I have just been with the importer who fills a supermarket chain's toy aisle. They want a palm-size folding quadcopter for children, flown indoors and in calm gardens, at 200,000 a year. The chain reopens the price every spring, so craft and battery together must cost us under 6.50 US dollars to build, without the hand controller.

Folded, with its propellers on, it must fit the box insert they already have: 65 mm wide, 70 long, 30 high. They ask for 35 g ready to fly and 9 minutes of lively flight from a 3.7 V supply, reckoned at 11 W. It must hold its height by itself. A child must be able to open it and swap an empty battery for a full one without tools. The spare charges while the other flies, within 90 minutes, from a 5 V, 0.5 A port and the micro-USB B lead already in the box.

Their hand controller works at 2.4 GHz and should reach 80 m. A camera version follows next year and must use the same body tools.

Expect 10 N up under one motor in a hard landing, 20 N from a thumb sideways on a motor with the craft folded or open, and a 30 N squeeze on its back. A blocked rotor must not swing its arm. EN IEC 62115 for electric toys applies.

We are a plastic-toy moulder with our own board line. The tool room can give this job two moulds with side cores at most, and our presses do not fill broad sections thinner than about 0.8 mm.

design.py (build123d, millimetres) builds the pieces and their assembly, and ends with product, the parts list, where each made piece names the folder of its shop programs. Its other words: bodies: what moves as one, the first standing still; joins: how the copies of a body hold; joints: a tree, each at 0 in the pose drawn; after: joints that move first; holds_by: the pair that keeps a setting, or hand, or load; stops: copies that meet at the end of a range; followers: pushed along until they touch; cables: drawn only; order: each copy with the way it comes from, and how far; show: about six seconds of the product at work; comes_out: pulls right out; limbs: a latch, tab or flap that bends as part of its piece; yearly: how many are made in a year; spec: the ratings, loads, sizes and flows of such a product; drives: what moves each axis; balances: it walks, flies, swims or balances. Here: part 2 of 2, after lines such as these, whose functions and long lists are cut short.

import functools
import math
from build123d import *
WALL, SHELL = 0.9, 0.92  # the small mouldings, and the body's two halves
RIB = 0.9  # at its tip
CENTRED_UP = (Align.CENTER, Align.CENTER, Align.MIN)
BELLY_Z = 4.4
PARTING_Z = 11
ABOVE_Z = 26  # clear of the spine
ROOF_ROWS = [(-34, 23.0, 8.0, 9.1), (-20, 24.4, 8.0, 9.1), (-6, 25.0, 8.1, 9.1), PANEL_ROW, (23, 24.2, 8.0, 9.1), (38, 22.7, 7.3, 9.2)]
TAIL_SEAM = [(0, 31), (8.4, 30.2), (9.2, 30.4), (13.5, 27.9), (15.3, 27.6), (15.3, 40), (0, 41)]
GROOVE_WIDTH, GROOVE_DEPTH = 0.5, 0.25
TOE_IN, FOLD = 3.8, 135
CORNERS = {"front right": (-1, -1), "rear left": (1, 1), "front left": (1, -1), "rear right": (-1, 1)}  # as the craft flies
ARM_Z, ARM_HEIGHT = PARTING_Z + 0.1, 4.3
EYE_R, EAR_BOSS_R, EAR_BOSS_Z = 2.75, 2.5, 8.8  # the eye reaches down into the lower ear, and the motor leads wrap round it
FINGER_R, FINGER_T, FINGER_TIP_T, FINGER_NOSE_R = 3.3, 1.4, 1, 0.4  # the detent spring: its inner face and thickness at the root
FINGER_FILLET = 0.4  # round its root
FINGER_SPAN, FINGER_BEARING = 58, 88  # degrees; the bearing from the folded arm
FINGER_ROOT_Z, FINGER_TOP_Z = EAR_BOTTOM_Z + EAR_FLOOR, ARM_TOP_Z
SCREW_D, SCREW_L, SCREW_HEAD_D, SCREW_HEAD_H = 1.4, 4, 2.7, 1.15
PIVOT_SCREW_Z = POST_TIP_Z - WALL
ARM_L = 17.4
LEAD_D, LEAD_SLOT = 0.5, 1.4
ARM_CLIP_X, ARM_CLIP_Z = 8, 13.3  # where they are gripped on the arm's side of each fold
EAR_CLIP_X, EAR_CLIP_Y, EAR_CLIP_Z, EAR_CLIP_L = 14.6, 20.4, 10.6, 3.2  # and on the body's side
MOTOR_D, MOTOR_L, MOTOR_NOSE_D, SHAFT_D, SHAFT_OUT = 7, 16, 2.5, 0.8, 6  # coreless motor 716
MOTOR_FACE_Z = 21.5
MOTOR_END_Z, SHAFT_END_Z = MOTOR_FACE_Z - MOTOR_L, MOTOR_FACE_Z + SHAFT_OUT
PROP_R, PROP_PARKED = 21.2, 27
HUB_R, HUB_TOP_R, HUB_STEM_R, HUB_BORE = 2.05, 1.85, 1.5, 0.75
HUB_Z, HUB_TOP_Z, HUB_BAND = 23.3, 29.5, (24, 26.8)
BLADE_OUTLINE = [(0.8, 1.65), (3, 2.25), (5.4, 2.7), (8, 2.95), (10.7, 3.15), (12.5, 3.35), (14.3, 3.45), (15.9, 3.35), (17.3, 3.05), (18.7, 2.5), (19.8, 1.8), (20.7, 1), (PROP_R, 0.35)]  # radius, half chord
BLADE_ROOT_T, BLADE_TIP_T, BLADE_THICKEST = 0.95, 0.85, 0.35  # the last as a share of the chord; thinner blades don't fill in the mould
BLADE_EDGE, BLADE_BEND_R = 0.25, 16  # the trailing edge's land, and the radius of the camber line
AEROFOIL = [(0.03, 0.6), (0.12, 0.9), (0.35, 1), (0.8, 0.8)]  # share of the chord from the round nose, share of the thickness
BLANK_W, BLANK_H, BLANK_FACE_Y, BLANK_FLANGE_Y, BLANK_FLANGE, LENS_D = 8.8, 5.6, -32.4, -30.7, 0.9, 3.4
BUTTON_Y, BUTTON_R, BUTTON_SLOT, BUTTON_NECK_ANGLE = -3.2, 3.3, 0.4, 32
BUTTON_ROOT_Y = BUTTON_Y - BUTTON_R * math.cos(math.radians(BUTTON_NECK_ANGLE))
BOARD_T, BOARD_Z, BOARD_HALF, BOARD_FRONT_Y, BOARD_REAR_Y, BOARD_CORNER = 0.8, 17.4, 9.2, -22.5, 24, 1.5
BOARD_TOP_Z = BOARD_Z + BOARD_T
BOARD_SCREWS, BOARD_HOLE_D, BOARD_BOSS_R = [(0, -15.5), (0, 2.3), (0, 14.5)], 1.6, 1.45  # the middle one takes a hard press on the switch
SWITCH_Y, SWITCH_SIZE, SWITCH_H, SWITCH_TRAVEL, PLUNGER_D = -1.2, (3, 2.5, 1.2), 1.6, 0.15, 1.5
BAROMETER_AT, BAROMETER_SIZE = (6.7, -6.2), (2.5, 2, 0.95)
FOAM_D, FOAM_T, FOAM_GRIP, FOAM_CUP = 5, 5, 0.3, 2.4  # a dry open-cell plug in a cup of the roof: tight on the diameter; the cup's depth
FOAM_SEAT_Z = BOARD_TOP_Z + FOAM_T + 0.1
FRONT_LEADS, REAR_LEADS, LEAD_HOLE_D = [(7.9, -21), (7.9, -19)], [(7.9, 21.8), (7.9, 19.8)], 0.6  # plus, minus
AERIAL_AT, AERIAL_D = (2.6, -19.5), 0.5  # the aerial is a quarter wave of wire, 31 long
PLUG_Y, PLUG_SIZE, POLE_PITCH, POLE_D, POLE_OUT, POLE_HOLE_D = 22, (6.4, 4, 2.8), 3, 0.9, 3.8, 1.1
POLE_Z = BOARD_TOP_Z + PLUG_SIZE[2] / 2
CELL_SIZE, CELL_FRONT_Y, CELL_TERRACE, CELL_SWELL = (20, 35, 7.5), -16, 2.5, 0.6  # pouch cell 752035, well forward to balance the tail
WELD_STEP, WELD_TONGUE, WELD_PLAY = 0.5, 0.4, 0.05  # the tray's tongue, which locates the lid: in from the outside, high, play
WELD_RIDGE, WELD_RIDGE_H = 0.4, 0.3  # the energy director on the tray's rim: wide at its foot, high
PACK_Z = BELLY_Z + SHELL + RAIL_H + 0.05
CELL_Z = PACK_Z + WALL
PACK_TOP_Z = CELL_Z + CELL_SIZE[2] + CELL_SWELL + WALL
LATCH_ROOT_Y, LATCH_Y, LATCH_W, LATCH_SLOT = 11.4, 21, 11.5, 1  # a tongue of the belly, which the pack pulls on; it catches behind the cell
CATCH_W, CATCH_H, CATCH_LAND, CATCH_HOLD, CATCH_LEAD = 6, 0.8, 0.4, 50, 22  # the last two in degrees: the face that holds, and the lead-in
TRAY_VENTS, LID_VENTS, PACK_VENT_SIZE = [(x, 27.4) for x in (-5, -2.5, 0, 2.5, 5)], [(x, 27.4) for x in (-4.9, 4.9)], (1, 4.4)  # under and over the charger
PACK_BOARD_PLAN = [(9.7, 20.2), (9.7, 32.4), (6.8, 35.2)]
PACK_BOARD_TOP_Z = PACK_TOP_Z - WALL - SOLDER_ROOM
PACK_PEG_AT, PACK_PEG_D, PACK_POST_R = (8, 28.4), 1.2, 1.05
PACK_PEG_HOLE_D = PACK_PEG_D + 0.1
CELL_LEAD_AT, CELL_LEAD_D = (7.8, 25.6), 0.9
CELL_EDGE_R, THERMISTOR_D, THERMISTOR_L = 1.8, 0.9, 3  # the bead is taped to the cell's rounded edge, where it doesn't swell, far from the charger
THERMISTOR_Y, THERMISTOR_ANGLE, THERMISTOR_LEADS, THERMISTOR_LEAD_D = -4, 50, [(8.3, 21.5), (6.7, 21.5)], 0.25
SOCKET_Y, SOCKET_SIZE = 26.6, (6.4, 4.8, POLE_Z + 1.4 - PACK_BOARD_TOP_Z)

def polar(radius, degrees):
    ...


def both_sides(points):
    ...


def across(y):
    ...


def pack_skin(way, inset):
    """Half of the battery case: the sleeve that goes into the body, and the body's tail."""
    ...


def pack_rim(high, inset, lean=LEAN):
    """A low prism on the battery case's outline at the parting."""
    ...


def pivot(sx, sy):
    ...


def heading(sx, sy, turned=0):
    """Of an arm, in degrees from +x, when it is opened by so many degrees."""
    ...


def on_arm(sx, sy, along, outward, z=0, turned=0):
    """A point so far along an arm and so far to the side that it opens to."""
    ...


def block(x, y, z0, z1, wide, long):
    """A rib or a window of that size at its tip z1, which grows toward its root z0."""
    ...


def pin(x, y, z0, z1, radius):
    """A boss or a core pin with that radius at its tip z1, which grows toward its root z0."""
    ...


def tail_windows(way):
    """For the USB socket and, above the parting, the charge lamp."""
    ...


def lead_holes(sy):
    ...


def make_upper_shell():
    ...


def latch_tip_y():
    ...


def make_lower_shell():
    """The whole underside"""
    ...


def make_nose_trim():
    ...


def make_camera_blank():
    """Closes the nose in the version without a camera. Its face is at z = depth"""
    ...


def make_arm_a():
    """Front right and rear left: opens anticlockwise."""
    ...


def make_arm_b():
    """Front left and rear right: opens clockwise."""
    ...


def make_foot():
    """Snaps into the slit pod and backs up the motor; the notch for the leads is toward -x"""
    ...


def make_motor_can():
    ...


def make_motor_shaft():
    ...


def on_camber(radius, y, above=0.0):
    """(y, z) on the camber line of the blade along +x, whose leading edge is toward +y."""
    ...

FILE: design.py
def make_propeller_a():
    """Turns anticlockwise, seen from above."""
    with BuildPart() as blade:
        for radius, half in BLADE_OUTLINE:
            thick = min(BLADE_ROOT_T + (BLADE_TIP_T - BLADE_ROOT_T) * radius / PROP_R, BLADE_EDGE / 2 + 2 * half * BLADE_THICKEST)
            stations = [(half * (1 - 2 * along), share * thick) for along, share in AEROFOIL] + [(-half, BLADE_EDGE)]
            back, face = ([on_camber(radius, y, way * t / 2) for y, t in stations] for way in (1, -1))
            with BuildSketch(Plane.YZ.offset(radius)):
                with BuildLine():
                    Spline(*back[::-1], on_camber(radius, half), *face)
                    Line(face[-1], back[-1])
                make_face()
        loft()
    with BuildPart() as propeller:
        with BuildSketch(Plane.XZ) as hub:
            Polygon((0, HUB_Z), (HUB_STEM_R, HUB_Z), (HUB_R, HUB_BAND[0]), (HUB_R, HUB_BAND[1]), (HUB_TOP_R, HUB_TOP_Z), (0, HUB_TOP_Z), align=None)
            fillet(hub.vertices().group_by(Axis.Y)[-1].sort_by(Axis.X)[-1], 0.3)
        revolve(axis=Axis.Z)
        with PolarLocations(0, 2):
            add(blade.part)
        with Locations(Plane((0, 0, HUB_Z), z_dir=(0, 0, -1))):  # the shaft bottoms in its bore, which keeps the hub off the pod
            CounterSinkHole(HUB_BORE / 2, HUB_BORE / 2 + 0.25, SHAFT_END_Z - HUB_Z, 60)
        with Locations((0, 0, HUB_TOP_Z)):
            Hole(SHAFT_D / 2, HUB_TOP_Z - SHAFT_END_Z - WALL)
    return propeller.part


def make_propeller_b():
    """Turns clockwise. Diagonal partners share a hand, not those of one side, or the craft could not yaw"""
    with BuildPart() as propeller:
        add(make_propeller_a())
        mirror(about=Plane.XZ, mode=Mode.REPLACE)
    return propeller.part


# ======== battery pack

def latch_pocket(wall):
    """Blind, and behind the cell. With a wall: the hood over it, inside the tray."""
    long = latch_tip_y() - LATCH_Y - 0.8
    return block(0, LATCH_Y + long / 2, PACK_Z + wall / 2, PACK_Z + CATCH_H + 0.15 + wall, CATCH_W + 1 + 2 * wall, long + 2 * wall)


def make_battery_tray():
    flank = (WELD_RIDGE - 0.06) / 2 / WELD_RIDGE_H
    with BuildPart() as ridge:  # the energy director, as moulded: the ultrasonic horn melts it into the lid's rim
        add(pack_rim(WELD_RIDGE_H, 0.03, flank))
        add(pack_rim(WELD_RIDGE_H, 0.03 + WELD_RIDGE, -flank), mode=Mode.SUBTRACT)
    with BuildPart() as tray:
        add(pack_skin(-1, 0))
        add(pack_rim(WELD_TONGUE, WELD_STEP))
        add(pack_skin(-1, WALL), mode=Mode.SUBTRACT)
        add(ridge.part)
        add(tail_windows(-1), mode=Mode.SUBTRACT)
        for x, y in both_sides([PACK_PEG_AT]):  # posts carry the pack board; their pegs locate it
            add(pin(x, y, CELL_Z - 0.3, PACK_BOARD_TOP_Z - BOARD_T, PACK_POST_R))
            add(pin(x, y, PACK_BOARD_TOP_Z - BOARD_T, PACK_TOP_Z - WALL - WELD_PLAY, PACK_PEG_D / 2 - 0.03))
        add(latch_pocket(WALL))
        add(latch_pocket(0), mode=Mode.SUBTRACT)
        with BuildSketch(Plane.XY.offset(PACK_Z)):
            with Locations(TRAY_VENTS):
                SlotOverall(PACK_VENT_SIZE[1], PACK_VENT_SIZE[0], rotation=90)
        extrude(amount=WALL + 0.1, mode=Mode.SUBTRACT)
        with Locations([(0, TAIL_SEAM[0][1] + k, BELLY_Z) for k in (0.9, 2.1, 3.3)]):  # thumb grip
            Box(10, 0.6, 2 * GROOVE_DEPTH)
    return tray.part


def weld_rebate():
    return pack_rim(WELD_TONGUE + 2 * WELD_PLAY, WELD_STEP - WELD_PLAY)


def make_battery_lid():
    """Its rear end is the top of the tail."""
    with BuildPart() as lid:
        add(pack_skin(1, 0))
        add(pack_skin(1, WALL), mode=Mode.SUBTRACT)
        add(weld_rebate(), mode=Mode.SUBTRACT)
        add(tail_windows(1), mode=Mode.SUBTRACT)
        for x, y in both_sides([PACK_PEG_AT]):  # these hold the pack board down, clear of its solder joints
            add(pin(x, y, PACK_TOP_Z - WALL / 2, PACK_BOARD_TOP_Z + WELD_PLAY, PACK_PEG_D / 2 + RIB))
            add(pin(x, y, PACK_BOARD_TOP_Z, PACK_TOP_Z - WALL + 0.15, PACK_PEG_D / 2 + 0.03), mode=Mode.SUBTRACT)
        with BuildSketch(Plane.XY.offset(PACK_TOP_Z)):
            with Locations((0, SOCKET_Y)):
                Rectangle(SOCKET_SIZE[0] + 0.2, SOCKET_SIZE[1] + 0.2)
            with Locations(LID_VENTS):
                SlotOverall(PACK_VENT_SIZE[1], PACK_VENT_SIZE[0], rotation=90)
        extrude(amount=-WALL - 0.1, mode=Mode.SUBTRACT)
    return lid.part


def make_cell():
    wide, long, thick = CELL_SIZE
    with BuildPart() as cell:
        Box(wide, long - CELL_TERRACE, thick, align=(Align.CENTER, Align.MIN, Align.MIN))
        fillet(cell.edges().filter_by(Axis.Y), CELL_EDGE_R)
        fillet(cell.faces().sort_by(Axis.Y)[0].edges(), 0.6)
        with Locations((0, long - CELL_TERRACE, 1.6)):  # the sealed end, taped over its tabs
            Box(wide - 2, CELL_TERRACE, 3, align=(Align.CENTER, Align.MIN, Align.MIN))
    return cell.part


def make_cell_thermistor():
    with BuildPart() as bead:
        Cylinder(THERMISTOR_D / 2, THERMISTOR_L, rotation=(90, 0, 0))
        fillet(bead.edges().filter_by(GeomType.CIRCLE), 0.25)
    return bead.part


def thermistor_at():
    x, z = polar(CELL_EDGE_R + THERMISTOR_D / 2, THERMISTOR_ANGLE)
    return Vector(CELL_SIZE[0] / 2 - CELL_EDGE_R + x, THERMISTOR_Y, CELL_Z + CELL_SIZE[2] - CELL_EDGE_R + z)


def make_pack_board():
    """Protection and charger. It lies face down, so the piece's x is the product's -x"""
    with BuildPart() as board:
        with BuildSketch():
            Polygon(*PACK_BOARD_PLAN, *[(-x, y) for x, y in PACK_BOARD_PLAN[::-1]], align=None)
            for places, d in (([PACK_PEG_AT], PACK_PEG_HOLE_D), ([CELL_LEAD_AT], POLE_HOLE_D), ([(POLE_PITCH / 2, SOCKET_Y)], POLE_HOLE_D)):
                with Locations(both_sides(places)):
                    Circle(d / 2, mode=Mode.SUBTRACT)
            with Locations([(-x, y) for x, y in THERMISTOR_LEADS]):
                Circle(LEAD_HOLE_D / 2, mode=Mode.SUBTRACT)
        extrude(amount=BOARD_T)
    return board.part


def make_battery_socket():
    with BuildPart() as socket:
        Box(*SOCKET_SIZE, align=CENTRED_UP)
        chamfer(socket.edges().group_by(Axis.Z)[-1], 0.3)
        with Locations(both_sides([(POLE_PITCH / 2, 0)])):
            Cylinder(POLE_D / 2, BOARD_T + 0.6, align=(Align.CENTER, Align.CENTER, Align.MAX))
        with Locations(across(-SOCKET_SIZE[1] / 2)):
            with Locations(both_sides([(POLE_PITCH / 2, POLE_Z - PACK_BOARD_TOP_Z)])):
                CounterSinkHole(POLE_D / 2 + 0.02, POLE_D / 2 + 0.45, POLE_OUT + 0.2, 90)
    return socket.part


# ======== flight board

def make_flight_board():
    with BuildPart() as board:
        with BuildSketch():
            with Locations((0, (BOARD_FRONT_Y + BOARD_REAR_Y) / 2)):
                RectangleRounded(2 * BOARD_HALF, BOARD_REAR_Y - BOARD_FRONT_Y, BOARD_CORNER)
            for places, d in ((BOARD_SCREWS, BOARD_HOLE_D), (both_sides(FRONT_LEADS + REAR_LEADS) + [AERIAL_AT], LEAD_HOLE_D), (both_sides([(POLE_PITCH / 2, PLUG_Y)]), POLE_HOLE_D)):
                with Locations(places):
                    Circle(d / 2, mode=Mode.SUBTRACT)
        extrude(amount=BOARD_T)
    return board.part


def make_battery_plug():
    with BuildPart() as plug:
        Box(*PLUG_SIZE, align=CENTRED_UP)
        with Locations(both_sides([(POLE_PITCH / 2, 0)])):
            Cylinder(POLE_D / 2, BOARD_T + 0.6, align=(Align.CENTER, Align.CENTER, Align.MAX))
        with BuildSketch(across(PLUG_SIZE[1] / 2)):
            with Locations(both_sides([(POLE_PITCH / 2, PLUG_SIZE[2] / 2)])):
                Circle(POLE_D / 2)
        extrude(amount=-POLE_OUT)
        chamfer(plug.edges().group_by(Axis.Y)[-1], 0.25)
    return plug.part


def make_switch_body():
    with BuildPart() as switch:
        Box(*SWITCH_SIZE, align=CENTRED_UP)
        with Locations((0, 0, SWITCH_SIZE[2])):
            Hole(PLUNGER_D / 2 + 0.03, 0.5 + SWITCH_TRAVEL)
    return switch.part


def make_switch_plunger():
    with BuildPart() as plunger:
        with Locations((0, 0, SWITCH_SIZE[2] - 0.5)):
            Cylinder(PLUNGER_D / 2, SWITCH_H - SWITCH_SIZE[2] + 0.5, align=CENTRED_UP)
    return plunger.part


def make_barometer():
    with BuildPart() as sensor:
        Box(*BAROMETER_SIZE, align=CENTRED_UP)
        with Locations((0.4, 0.6, BAROMETER_SIZE[2])):
            Hole(0.15, 0.3)
    return sensor.part


def make_barometer_foam():
    with BuildPart() as foam:
        Cylinder(FOAM_D / 2, FOAM_T, align=CENTRED_UP)
    return foam.part


def make_tapping_screw():
    with BuildPart() as screw:
        with BuildSketch(Plane.XZ):
            r, head = SCREW_D / 2, SCREW_HEAD_D / 2
            Polygon((0, -SCREW_L), (0.15, -SCREW_L), (r, 1.1 - SCREW_L), (r, 0), (head, 0), (head, 0.65), (head - 0.4, SCREW_HEAD_H), (0, SCREW_HEAD_H), align=None)
        revolve(axis=Axis.Z)
        with Locations((0, 0, SCREW_HEAD_H)):
            Box(1.5, 0.35, 1.2, mode=Mode.SUBTRACT)
            Box(0.35, 1.5, 1.2, mode=Mode.SUBTRACT)
    return screw.part


def at_pivot(sx, sy):
    return Location(pivot(sx, sy), (0, 0, heading(sx, sy)))


def at_motor(sx, sy, z=0):
    return Location(on_arm(sx, sy, ARM_L, 0, z), (0, 0, heading(sx, sy)))


def parked(sx, sy):
    return Location(on_arm(sx, sy, ARM_L, 0), (0, 0, 90 + sx * PROP_PARKED))


if __name__ == "__main__":
    places = list(CORNERS.values())
    arm_a, arm_b, propeller_a, propeller_b = make_arm_a(), make_arm_b(), make_propeller_a(), make_propeller_b()
    foot, can, shaft, screw = make_foot(), make_motor_can(), make_motor_shaft(), make_tapping_screw()
    assembly = Compound(children=[
        Location() * make_upper_shell(),  # Upper shell-1
        Location() * make_lower_shell(),  # Lower shell-1
        Location() * make_nose_trim(),  # Nose trim-1
        Location((0, BLANK_FLANGE_Y + WALL, PARTING_Z), (90, 0, 0)) * make_camera_blank(),  # Camera blank-1
        *[at_pivot(*corner) * arm_a for corner in places[:2]],  # Arm A
        *[at_pivot(*corner) * arm_b for corner in places[2:]],  # Arm B
        *[at_motor(*corner) * foot for corner in places],  # Foot
        *[at_motor(*corner, MOTOR_FACE_Z) * can for corner in places],  # Motor can
        *[at_motor(*corner, MOTOR_FACE_Z) * shaft for corner in places],  # Motor shaft
        *[parked(*corner) * propeller_a for corner in places[:2]],  # Propeller A
        *[parked(*corner) * propeller_b for corner in places[2:]],  # Propeller B
        *[Location(pivot(*corner) + (0, 0, PIVOT_SCREW_Z), (180, 0, 0)) * screw for corner in places],  # Tapping screw
        Location((0, 0, BOARD_Z)) * make_flight_board(),  # Flight board-1
        *[Location((x, y, BOARD_Z), (180, 0, 0)) * screw for x, y in BOARD_SCREWS],  # Tapping screw
        Location((0, SWITCH_Y, BOARD_TOP_Z)) * make_switch_body(),  # Power switch-1
        Location((0, SWITCH_Y, BOARD_TOP_Z)) * make_switch_plunger(),  # Switch plunger-1
        Location((*BAROMETER_AT, BOARD_TOP_Z)) * make_barometer(),  # Barometer-1
        Location((*BAROMETER_AT, FOAM_SEAT_Z - FOAM_T)) * make_barometer_foam(),  # Barometer foam-1
        Location((0, PLUG_Y, BOARD_TOP_Z)) * make_battery_plug(),  # Battery plug-1
        Location() * make_battery_tray(),  # Battery tray-1
        Location() * make_battery_lid(),  # Battery lid-1
        Location((0, CELL_FRONT_Y, CELL_Z)) * make_cell(),  # Cell-1
        Location(thermistor_at()) * make_cell_thermistor(),  # Cell thermistor-1
        Location((0, 0, PACK_BOARD_TOP_Z), (0, 180, 0)) * make_pack_board(),  # Pack board-1
        Location((0, SOCKET_Y, PACK_BOARD_TOP_Z)) * make_battery_socket(),  # Battery socket-1
    ])

GREY = "#858a8e plastic"
MOTOR = "coreless motor 7 x 16, shaft 0.8, 3.7 V, 46000 rpm free, 1.1 ohm, 1.2 A"
SWITCH = "tactile switch B3U-1000P, 3 x 2.5 x 1.6, 1.5 N, travel 0.15, 12 V 50 mA"
ARMS = ["Arm A-1", "Arm A-2", "Arm B-1", "Arm B-2"]
PROPELLERS = ["Propeller A-1", "Propeller A-2", "Propeller B-1", "Propeller B-2"]
LEGS = [(n, name, sx, sy, arm, propeller) for n, ((name, (sx, sy)), arm, propeller) in enumerate(zip(CORNERS.items(), ARMS, PROPELLERS), 1)]
PACK = ["Battery tray-1", "Battery lid-1", "Cell-1", "Cell thermistor-1", "Pack board-1", "Battery socket-1"]
UP, DOWN = [0, 0, 1], [0, 0, -1]
ALL_OPEN = {f"{name} fold": FOLD for name in ("rear left", "rear right", "front left", "front right")}
BEND = 3.2 * LEAD_D


def motor_lead(name, sx, sy, pole, colour):
    """From the brush cap up the pod, through the clip in the arm's channel, round the eye, through the ear's clip, and to the board's underside. pole: 0 plus, 1 minus.
    The open arm draws it snug round the eye; folded, its slack hangs in the lower ear."""
    arm, side = f"{name} arm", (pole - 0.5) * (LEAD_D + 0.05)
    inward, stack = pivot(sx, sy) - on_arm(sx, sy, 1, 0), (pole - 0.5) * LEAD_D
    rise, ring, low_z = ARM_L - MOTOR_D / 2 - 0.35, EYE_R + LEAD_D / 2 + 0.05, FINGER_ROOT_Z + 0.9
    in_arm = [(rise + 2 * BEND, side, MOTOR_END_Z + 0.4, DOWN), (rise + BEND, side, MOTOR_END_Z - BEND + 0.05, inward), (rise, side, MOTOR_END_Z + 0.1, UP), (rise, side, ARM_CLIP_Z - BEND, UP),
              (rise - BEND, side, ARM_CLIP_Z, inward), (ARM_CLIP_X + 0.7, 0, ARM_CLIP_Z + stack, inward), (ARM_CLIP_X - 0.7, 0, ARM_CLIP_Z + stack, inward),
              (ring + BEND, side, ARM_CLIP_Z, inward), (ring, side, ARM_CLIP_Z - BEND, DOWN)]
    way = [[arm, on_arm(sx, sy, along, outward, z), direction] for along, outward, z, direction in in_arm]
    way.append(["body", on_arm(sx, sy, ring, side, low_z + BEND, FOLD / 3), DOWN])
    way.append(["body", on_arm(sx, sy, ring, 0, low_z - side, FOLD / 3 - 35), on_arm(sx, sy, 0, -1, 0, FOLD / 3 - 35) - pivot(sx, sy)])
    (x, y), inboard = lead_holes(sy)[pole], (-sx, 0, 0)
    way += [["body", (sx * (EAR_CLIP_X + past), sy * EAR_CLIP_Y, EAR_CLIP_Z - stack), inboard] for past in (0.6, -0.6)]
    if sy < 0:
        way += [["body", (sx * x, y, EAR_CLIP_Z + 2.5 * BEND), UP], ["body", (sx * x, y, BOARD_Z), UP]]
    else:  # up beside the pack, through the gap in the rail, and flat onto the land
        beside, under = EAR_CLIP_X - 0.6 - BEND, BOARD_Z - LEAD_D / 2
        way += [["body", (sx * beside, (y + EAR_CLIP_Y) / 2, EAR_CLIP_Z + 2 * BEND), UP], ["body", (sx * (beside - BEND), y, under), inboard], ["body", (sx * x, y, under), inboard]]
    return {"d": LEAD_D, "finish": f"{colour} pvc", "through": way}


def cell_lead(side, colour):
    x, y = CELL_LEAD_AT
    return {"d": CELL_LEAD_D, "finish": f"{colour} pvc", "through": [["battery", (side * x, CELL_FRONT_Y + CELL_SIZE[1], CELL_Z + 2.4), (0, 1, 0)], ["battery", (side * x, y, PACK_BOARD_TOP_Z - BOARD_T), UP]]}


def thermistor_lead(pole):
    """Under the tape along the cell's edge, and from below into the pack board."""
    (x, y), under, aft = THERMISTOR_LEADS[pole], PACK_BOARD_TOP_Z - BOARD_T, (0, 1, 0)
    start = thermistor_at() + ((0.5 - pole) * 0.3, THERMISTOR_L / 2, (pole - 0.5) * 0.3)
    way = [(start, aft), ((start.X, CELL_FRONT_Y + CELL_SIZE[1] - CELL_TERRACE, start.Z), aft), ((x + 0.3, y - 1.2, under - 1), aft), ((x, y, under), UP)]
    return {"d": THERMISTOR_LEAD_D, "finish": "yellow pvc", "through": [["battery", *point] for point in way]}


def aerial():
    """Down from the board and in a loop through the empty nose, ahead of the pack."""
    x, y = AERIAL_AT
    z, front = PARTING_Z + 2, BOARD_FRONT_Y - 4
    way = [((x, y, BOARD_Z), DOWN), ((x + 2, y - 3, z), (0.2, -1, -0.3)), ((0, front, z - 1), (-1, 0, 0)), ((-x - 2.5, y - 3, z - 2), (0, 1, 0)), ((0, y, z - 3), (1, 0, 0)),
           ((x + 2.5, y, z - 3), (1, 0, 0))]
    return {"d": AERIAL_D, "finish": "grey pvc", "through": [["body", *point] for point in way]}


def detent(name, sx, sy):
    root = on_arm(sx, sy, FINGER_R + FINGER_T / 2, 0, FINGER_ROOT_Z, -FINGER_BEARING)
    low, high = sorted(root.X + sx * reach for reach in (-0.9, 1.3))
    return {"name": f"{name} detent", "of": "Lower shell-1", "box": [(low, root.Y - 2.35, FINGER_ROOT_Z + FINGER_FILLET), (high, root.Y + 2.35, FINGER_TOP_Z + 0.1)],
            "at": root, "axis": Vector(UP).cross(root - pivot(sx, sy)).normalized(), "range": [0, 5]}


product = {
    "name": "KY905 Mini folding quadcopter",
    "yearly": 200000,
    "pieces": {
        "Upper shell": {"folder": "upper_shell", "material": "ABS", "finish": GREY},
        "Lower shell": {"folder": "lower_shell", "material": "ABS", "finish": GREY},
        "Nose trim": {"folder": "nose_trim", "material": "ABS", "finish": "white plastic"},
        "Camera blank": {"folder": "camera_blank", "material": "ABS", "finish": "#303234 plastic"},
        "Arm A": {"folder": "arm_a", "material": "ABS", "finish": GREY},
        "Arm B": {"folder": "arm_b", "material": "ABS", "finish": GREY},
        "Foot": {"folder": "foot", "material": "ABS", "finish": GREY},
        "Propeller A": {"folder": "propeller_a", "material": "PP", "finish": "#424242 plastic"},
        "Propeller B": {"folder": "propeller_b", "material": "PP", "finish": "#424242 plastic"},
        "Battery tray": {"folder": "battery_tray", "material": "ABS", "finish": GREY},
        "Battery lid": {"folder": "battery_lid", "material": "ABS", "finish": GREY},
        "Flight board": {"folder": "flight_board", "material": "FR4", "finish": "green"},
        "Pack board": {"folder": "pack_board", "material": "FR4", "finish": "green"},
        "Barometer foam": {"folder": "barometer_foam", "material": "foam", "finish": "black foam"},
        "Motor can": {"bought": MOTOR, "material": "steel, nickel plated", "finish": "nickel", "grams": 2.48},
        "Motor shaft": {"bought": MOTOR, "material": "stainless steel", "finish": "steel", "grams": 0.08},
        "Cell": {"bought": "lithium polymer pouch cell 752035, 3.7 V, 500 mAh, 12C", "material": "foil pouch, lithium polymer", "finish": "silver foil", "grams": 9.8},
        "Cell thermistor": {"bought": "NTC thermistor 10 k, B 3435, bead 0.9 x 3 on insulated leads", "material": "epoxy", "finish": "black plastic", "grams": 0.02},
        "Power switch": {"bought": SWITCH, "material": "PA6", "finish": "steel", "grams": 0.02},
        "Switch plunger": {"bought": SWITCH, "material": "PA6", "finish": "black plastic", "grams": 0.003},
        "Barometer": {"bought": "barometric pressure sensor BMP280, LGA-8, 3 V", "material": "steel", "finish": "steel", "grams": 0.01},
        "Battery plug": {"bought": "battery plug, 2-pole, pitch 3, right angle, 12 V 7 A", "material": "PA6", "finish": "black plastic", "grams": 0.18},
        "Battery socket": {"bought": "battery socket, 2-pole, pitch 3, side entry, 12 V 7 A", "material": "PA6", "finish": "black plastic", "grams": 0.27},
        "Tapping screw": {"bought": f"TAPPING {SCREW_D}x{SCREW_L}"},
    },
    "bodies": {
        "body": ["Upper shell-1", "Lower shell-1"],
        **{f"{name} arm": [arm, f"Foot-{n}", f"Motor can-{n}"] for n, name, sx, sy, arm, propeller in LEGS},
        **{f"{name} propeller": [f"Motor shaft-{n}", propeller] for n, name, sx, sy, arm, propeller in LEGS},
        "battery": PACK,
        "plunger": ["Switch plunger-1"],
    },
    "joins": [
        ["Nose trim-1", "Upper shell-1", "snap"],
        # The motor sits in a straight seat and between three crush ribs, and is shut in between the pod's lip and the foot
        *[[f"{part}-{n}", arm, how] for n, name, sx, sy, arm, propeller in LEGS for part, how in (("Motor can", "press"), ("Foot", "snap"))],
        # A push fit in PP, so that a propeller can be pulled off and changed
        *[[propeller, f"Motor shaft-{n}", "press"] for n, name, sx, sy, arm, propeller in LEGS],
        *[[f"{part}-1", "Flight board-1", "solder"] for part in ("Power switch", "Barometer", "Battery plug")],
        ["Barometer foam-1", "Upper shell-1", "press"],  # no adhesive: the cup holds it, and the sensor breathes through it
        ["Battery socket-1", "Pack board-1", "solder"],
        ["Cell-1", "Battery tray-1", "glue"],  # thin tape under one face
        ["Cell thermistor-1", "Cell-1", "glue"],  # under polyimide tape
        ["Battery lid-1", "Battery tray-1", "weld"],  # ultrasonic, on a step joint with an energy director
    ],
    "joints": [
        # The rear arms open first, past the parked front propellers. By hand either order works, as the rotors turn aside
        *[{"name": f"{name} fold", "type": "hinge", "on": "body", "moves": f"{name} arm", "at": pivot(sx, sy) + (0, 0, ARM_Z), "axis": [0, 0, sx * sy], "range": [0, FOLD],
           "holds_by": ["Lower shell-1", arm], **({"after": {name.replace("front", "rear") + " fold": FOLD}} if sy < 0 else {})} for n, name, sx, sy, arm, propeller in LEGS],
        *[{"name": f"{name} rotor", "type": "hinge", "on": f"{name} arm", "moves": f"{name} propeller", "at": on_arm(sx, sy, ARM_L, 0, MOTOR_FACE_Z), "axis": [0, 0, sx * sy],
           "after": ALL_OPEN} for n, name, sx, sy, arm, propeller in LEGS],
        {"name": "battery slide", "type": "slide", "on": "body", "moves": "battery", "at": [0, 0, PARTING_Z], "axis": [0, 1, 0], "range": [0, 50], "comes_out": True,
         "holds_by": ["Lower shell-1", "Battery tray-1"]},
        {"name": "switch", "type": "slide", "on": "body", "moves": "plunger", "at": [0, SWITCH_Y, BOARD_TOP_Z + SWITCH_H], "axis": DOWN, "range": [0, SWITCH_TRAVEL]},
    ],
    "limbs": [
        # Each detent finger is drawn as moulded, CAM_PRELOAD into its ramp: it presses its arm onto either stop, and takes up the eye's play, with about 1.6 N.
        # It takes about 7 mN m to lift an arm off its stop and 18 to carry it over the lobe; a stalled rotor gives 2.4
        *[detent(name, sx, sy) for name, (sx, sy) in CORNERS.items()],
        # The pull on the pack bends the tongue away from it: about 2 N out, 1 N in
        {"name": "battery latch", "of": "Lower shell-1", "box": [[-LATCH_W / 2 - 0.3, LATCH_ROOT_Y, BELLY_Z - 0.1], [LATCH_W / 2 + 0.3, latch_tip_y() + 0.3, PACK_Z + CATCH_H + 0.1]],
         "at": [0, LATCH_ROOT_Y, BELLY_Z + SHELL / 2], "axis": [-1, 0, 0], "range": [0, 4.7]},
        # Only the disc inside the slot bends, at its neck, under about 5 N with the switch; the box takes in corners of the roof too
        {"name": "button", "of": "Upper shell-1", "box": [[-BUTTON_R, BUTTON_ROOT_Y, BOARD_TOP_Z + 1], [BUTTON_R, BUTTON_Y + BUTTON_R, ABOVE_Z]],
         "at": [0, BUTTON_ROOT_Y, ROOF_ROWS[2][1] - WALL / 3], "axis": [-1, 0, 0], "range": [0, 3.5]},
    ],
    "followers": [
        *[{"joint": f"{name} detent", "between": [f"{name} detent", arm], "toward": -1} for n, name, sx, sy, arm, propeller in LEGS],
        {"joint": "battery latch", "between": ["battery latch", "Battery tray-1"], "toward": -1},
        {"joint": "switch", "between": ["Switch plunger-1", "button"], "toward": -1},
    ],
    "stops": [
        *[{"joint": f"{name} fold", "at": end, "between": [arm, "Upper shell-1"]} for n, name, sx, sy, arm, propeller in LEGS for end in (0, FOLD)],
        {"joint": "battery slide", "at": 0, "between": ["Battery tray-1", "Lower shell-1"]},
    ],
    # Direct drive. Full throttle: 31,000 rpm, 0.8 mN m, 1.2 A and 17 gf a rotor. Hover: 23,000 rpm, 0.43 mN m, 0.7 A. Stalled: 2.4 mN m, 3.4 A.
    # The winding is one that gives 1.6 times the weight in thrust on a sagging cell
    "drives": [{"joint": f"{name} rotor", "by": [f"Motor can-{n}", f"Motor shaft-{n}"], "rated": 0.0008, "peak": 0.0024, "speed": 31000 * 6, "brake": False}
               for n, name, sx, sy, arm, propeller in LEGS],
    "balances": True,
    # Rails
    #   +BATT  3.7 V (3.0 to 4.2) from the cell, through its two leads, the pack board's protection and the battery plug: 2 A in a hover, 4.7 A at full throttle.
    #          The pack itself cuts off a short circuit or a lasting overload, at about 6.5 A: just above the 6 A that the cell is rated for and the processor holds to, and below the plug's 7 A
    #   +3V0   3.0 V, 30 mA of 200, from the regulator U5 on the flight board: processor, radio, inertial sensor, barometer
    #   VBUS   5 V, 0.5 A from the pack's micro-USB socket: the charger and its red lamp only. The thermistor lies on the cell, 30 from the charger, whose bay is vented
    # Loads and inputs, all on the flight board
    #   front right, rear left, front left, rear right motor: low-side switches Q1 to Q4 (5.7 A) with flyback diodes, each by its pair of leads to J2 to J5;
    #     the leads are 30 AWG, 1.2 A at full throttle and 3.4 A while starting. They have no brake and no encoder
    #   current: a 10 milliohm shunt in the return, read by the processor. It starts the motors one by one on a ramp, holds the sum under 6 A (the plug bears 7),
    #     and stops all four within 0.3 s when they draw more than the throttle accounts for: one blocked rotor adds 2.2 A
    #   inertial sensor and barometer: I2C, on the board. Radio: SPI, with the wire aerial on J6. Two side-view nose lamps: one output of the processor
    #   power button: carries under 0.1 mA. It starts the regulator, and the processor holds it on; pressed again it lets go, and the pull-downs switch all four motors off
    "cables": [
        *[motor_lead(name, sx, sy, pole, colour) for name, (sx, sy) in CORNERS.items() for pole, colour in enumerate(("white", "black") if sx * sy > 0 else ("red", "blue"))],
        cell_lead(1, "red"),
        cell_lead(-1, "black"),
        thermistor_lead(0),
        thermistor_lead(1),
        aerial(),
    ],
    "order": [
        {"put": ["Upper shell-1"]},
        {"put": ["Nose trim-1"], "from": UP, "travel": 12},
        {"put": ["Barometer foam-1"], "from": DOWN, "travel": 16},
        {"group": "flight controller", "steps": [
            {"put": ["Flight board-1"]},
            {"put": ["Power switch-1", "Switch plunger-1"], "from": UP, "travel": 5},
            {"put": ["Barometer-1", "Battery plug-1"], "from": UP, "travel": 5}]},
        # The eight motor leads are soldered to the board on the bench, in a jig that is keyed to their colours; board and arms then go in as a set
        {"put": ["@flight controller"], "from": DOWN, "travel": 15},
        {"put": ["Tapping screw-5", "Tapping screw-6", "Tapping screw-7"], "from": DOWN, "travel": 12},
        *[step for n, name, sx, sy, arm, propeller in LEGS for step in (
            {"group": f"{name} arm", "steps": [
                {"put": [arm]},
                {"put": [f"Motor can-{n}", f"Motor shaft-{n}"], "from": DOWN, "travel": 26},
                {"put": [f"Foot-{n}"], "from": DOWN, "travel": 5}]},
            {"put": [f"@{name} arm"], "from": DOWN, "travel": 20})],  # its leads are then drawn round the eye and pressed into the ear's clip
        {"put": ["Camera blank-1"], "from": DOWN, "travel": 8},
        {"put": ["Lower shell-1"], "from": DOWN, "travel": 18},  # with the arms open, which draws the leads snug and clear of the rims
        {"put": [f"Tapping screw-{n}" for n in range(1, 5)], "from": DOWN, "travel": 12},
        {"group": "battery pack", "steps": [
            {"put": ["Battery tray-1"]},
            {"put": ["Cell-1"], "from": UP, "travel": 12},
            {"put": ["Cell thermistor-1"], "from": UP, "travel": 5},
            {"group": "charger", "steps": [{"put": ["Pack board-1"]}, {"put": ["Battery socket-1"], "from": UP, "travel": 5}]},
            {"put": ["@charger"], "from": UP, "travel": 8},
            {"put": ["Battery lid-1"], "from": UP, "travel": 14}]},
        {"put": ["@battery pack"], "from": [0, 1, 0], "travel": 52},
        {"put": PROPELLERS, "from": UP, "travel": 8},  # they are pressed on one by one with the arms open and the foot backed up
    ],
    "show": [
        {"move": {"rear left fold": FOLD, "rear right fold": FOLD}, "seconds": 1},
        {"move": {"front left fold": FOLD, "front right fold": FOLD}, "seconds": 1},
        {"move": {"button": 3.5}, "seconds": 0.3},
        {"move": {"button": 0}, "light": True, "seconds": 0.3},
        {"move": {f"{name} rotor": 2880 for name in CORNERS}, "seconds": 3.5, "steady": True},
    ],
    "spec": {"size": [65, 70, 30], "grams": 35, "volts": 3.7, "watts": 11, "run_hours": 0.15,  # mean power in lively flight
             "loads": [{"on": "Arm A-1", "newtons": 10, "way": UP, "at": on_arm(-1, -1, ARM_L, 0, ARM_Z)},  # a hard landing on one foot
                       {"on": "Arm A-1", "newtons": 20, "way": [1, 0, 0], "at": on_arm(-1, -1, ARM_L, 0, ARM_Z)},  # a thumb on the pod forces the arm against its stop
                       {"on": "Upper shell-1", "newtons": 30, "way": DOWN, "at": [0, BOARD_SCREWS[-1][1], ROOF_ROWS[3][1]]}]},  # a firm grip, for a moment
}
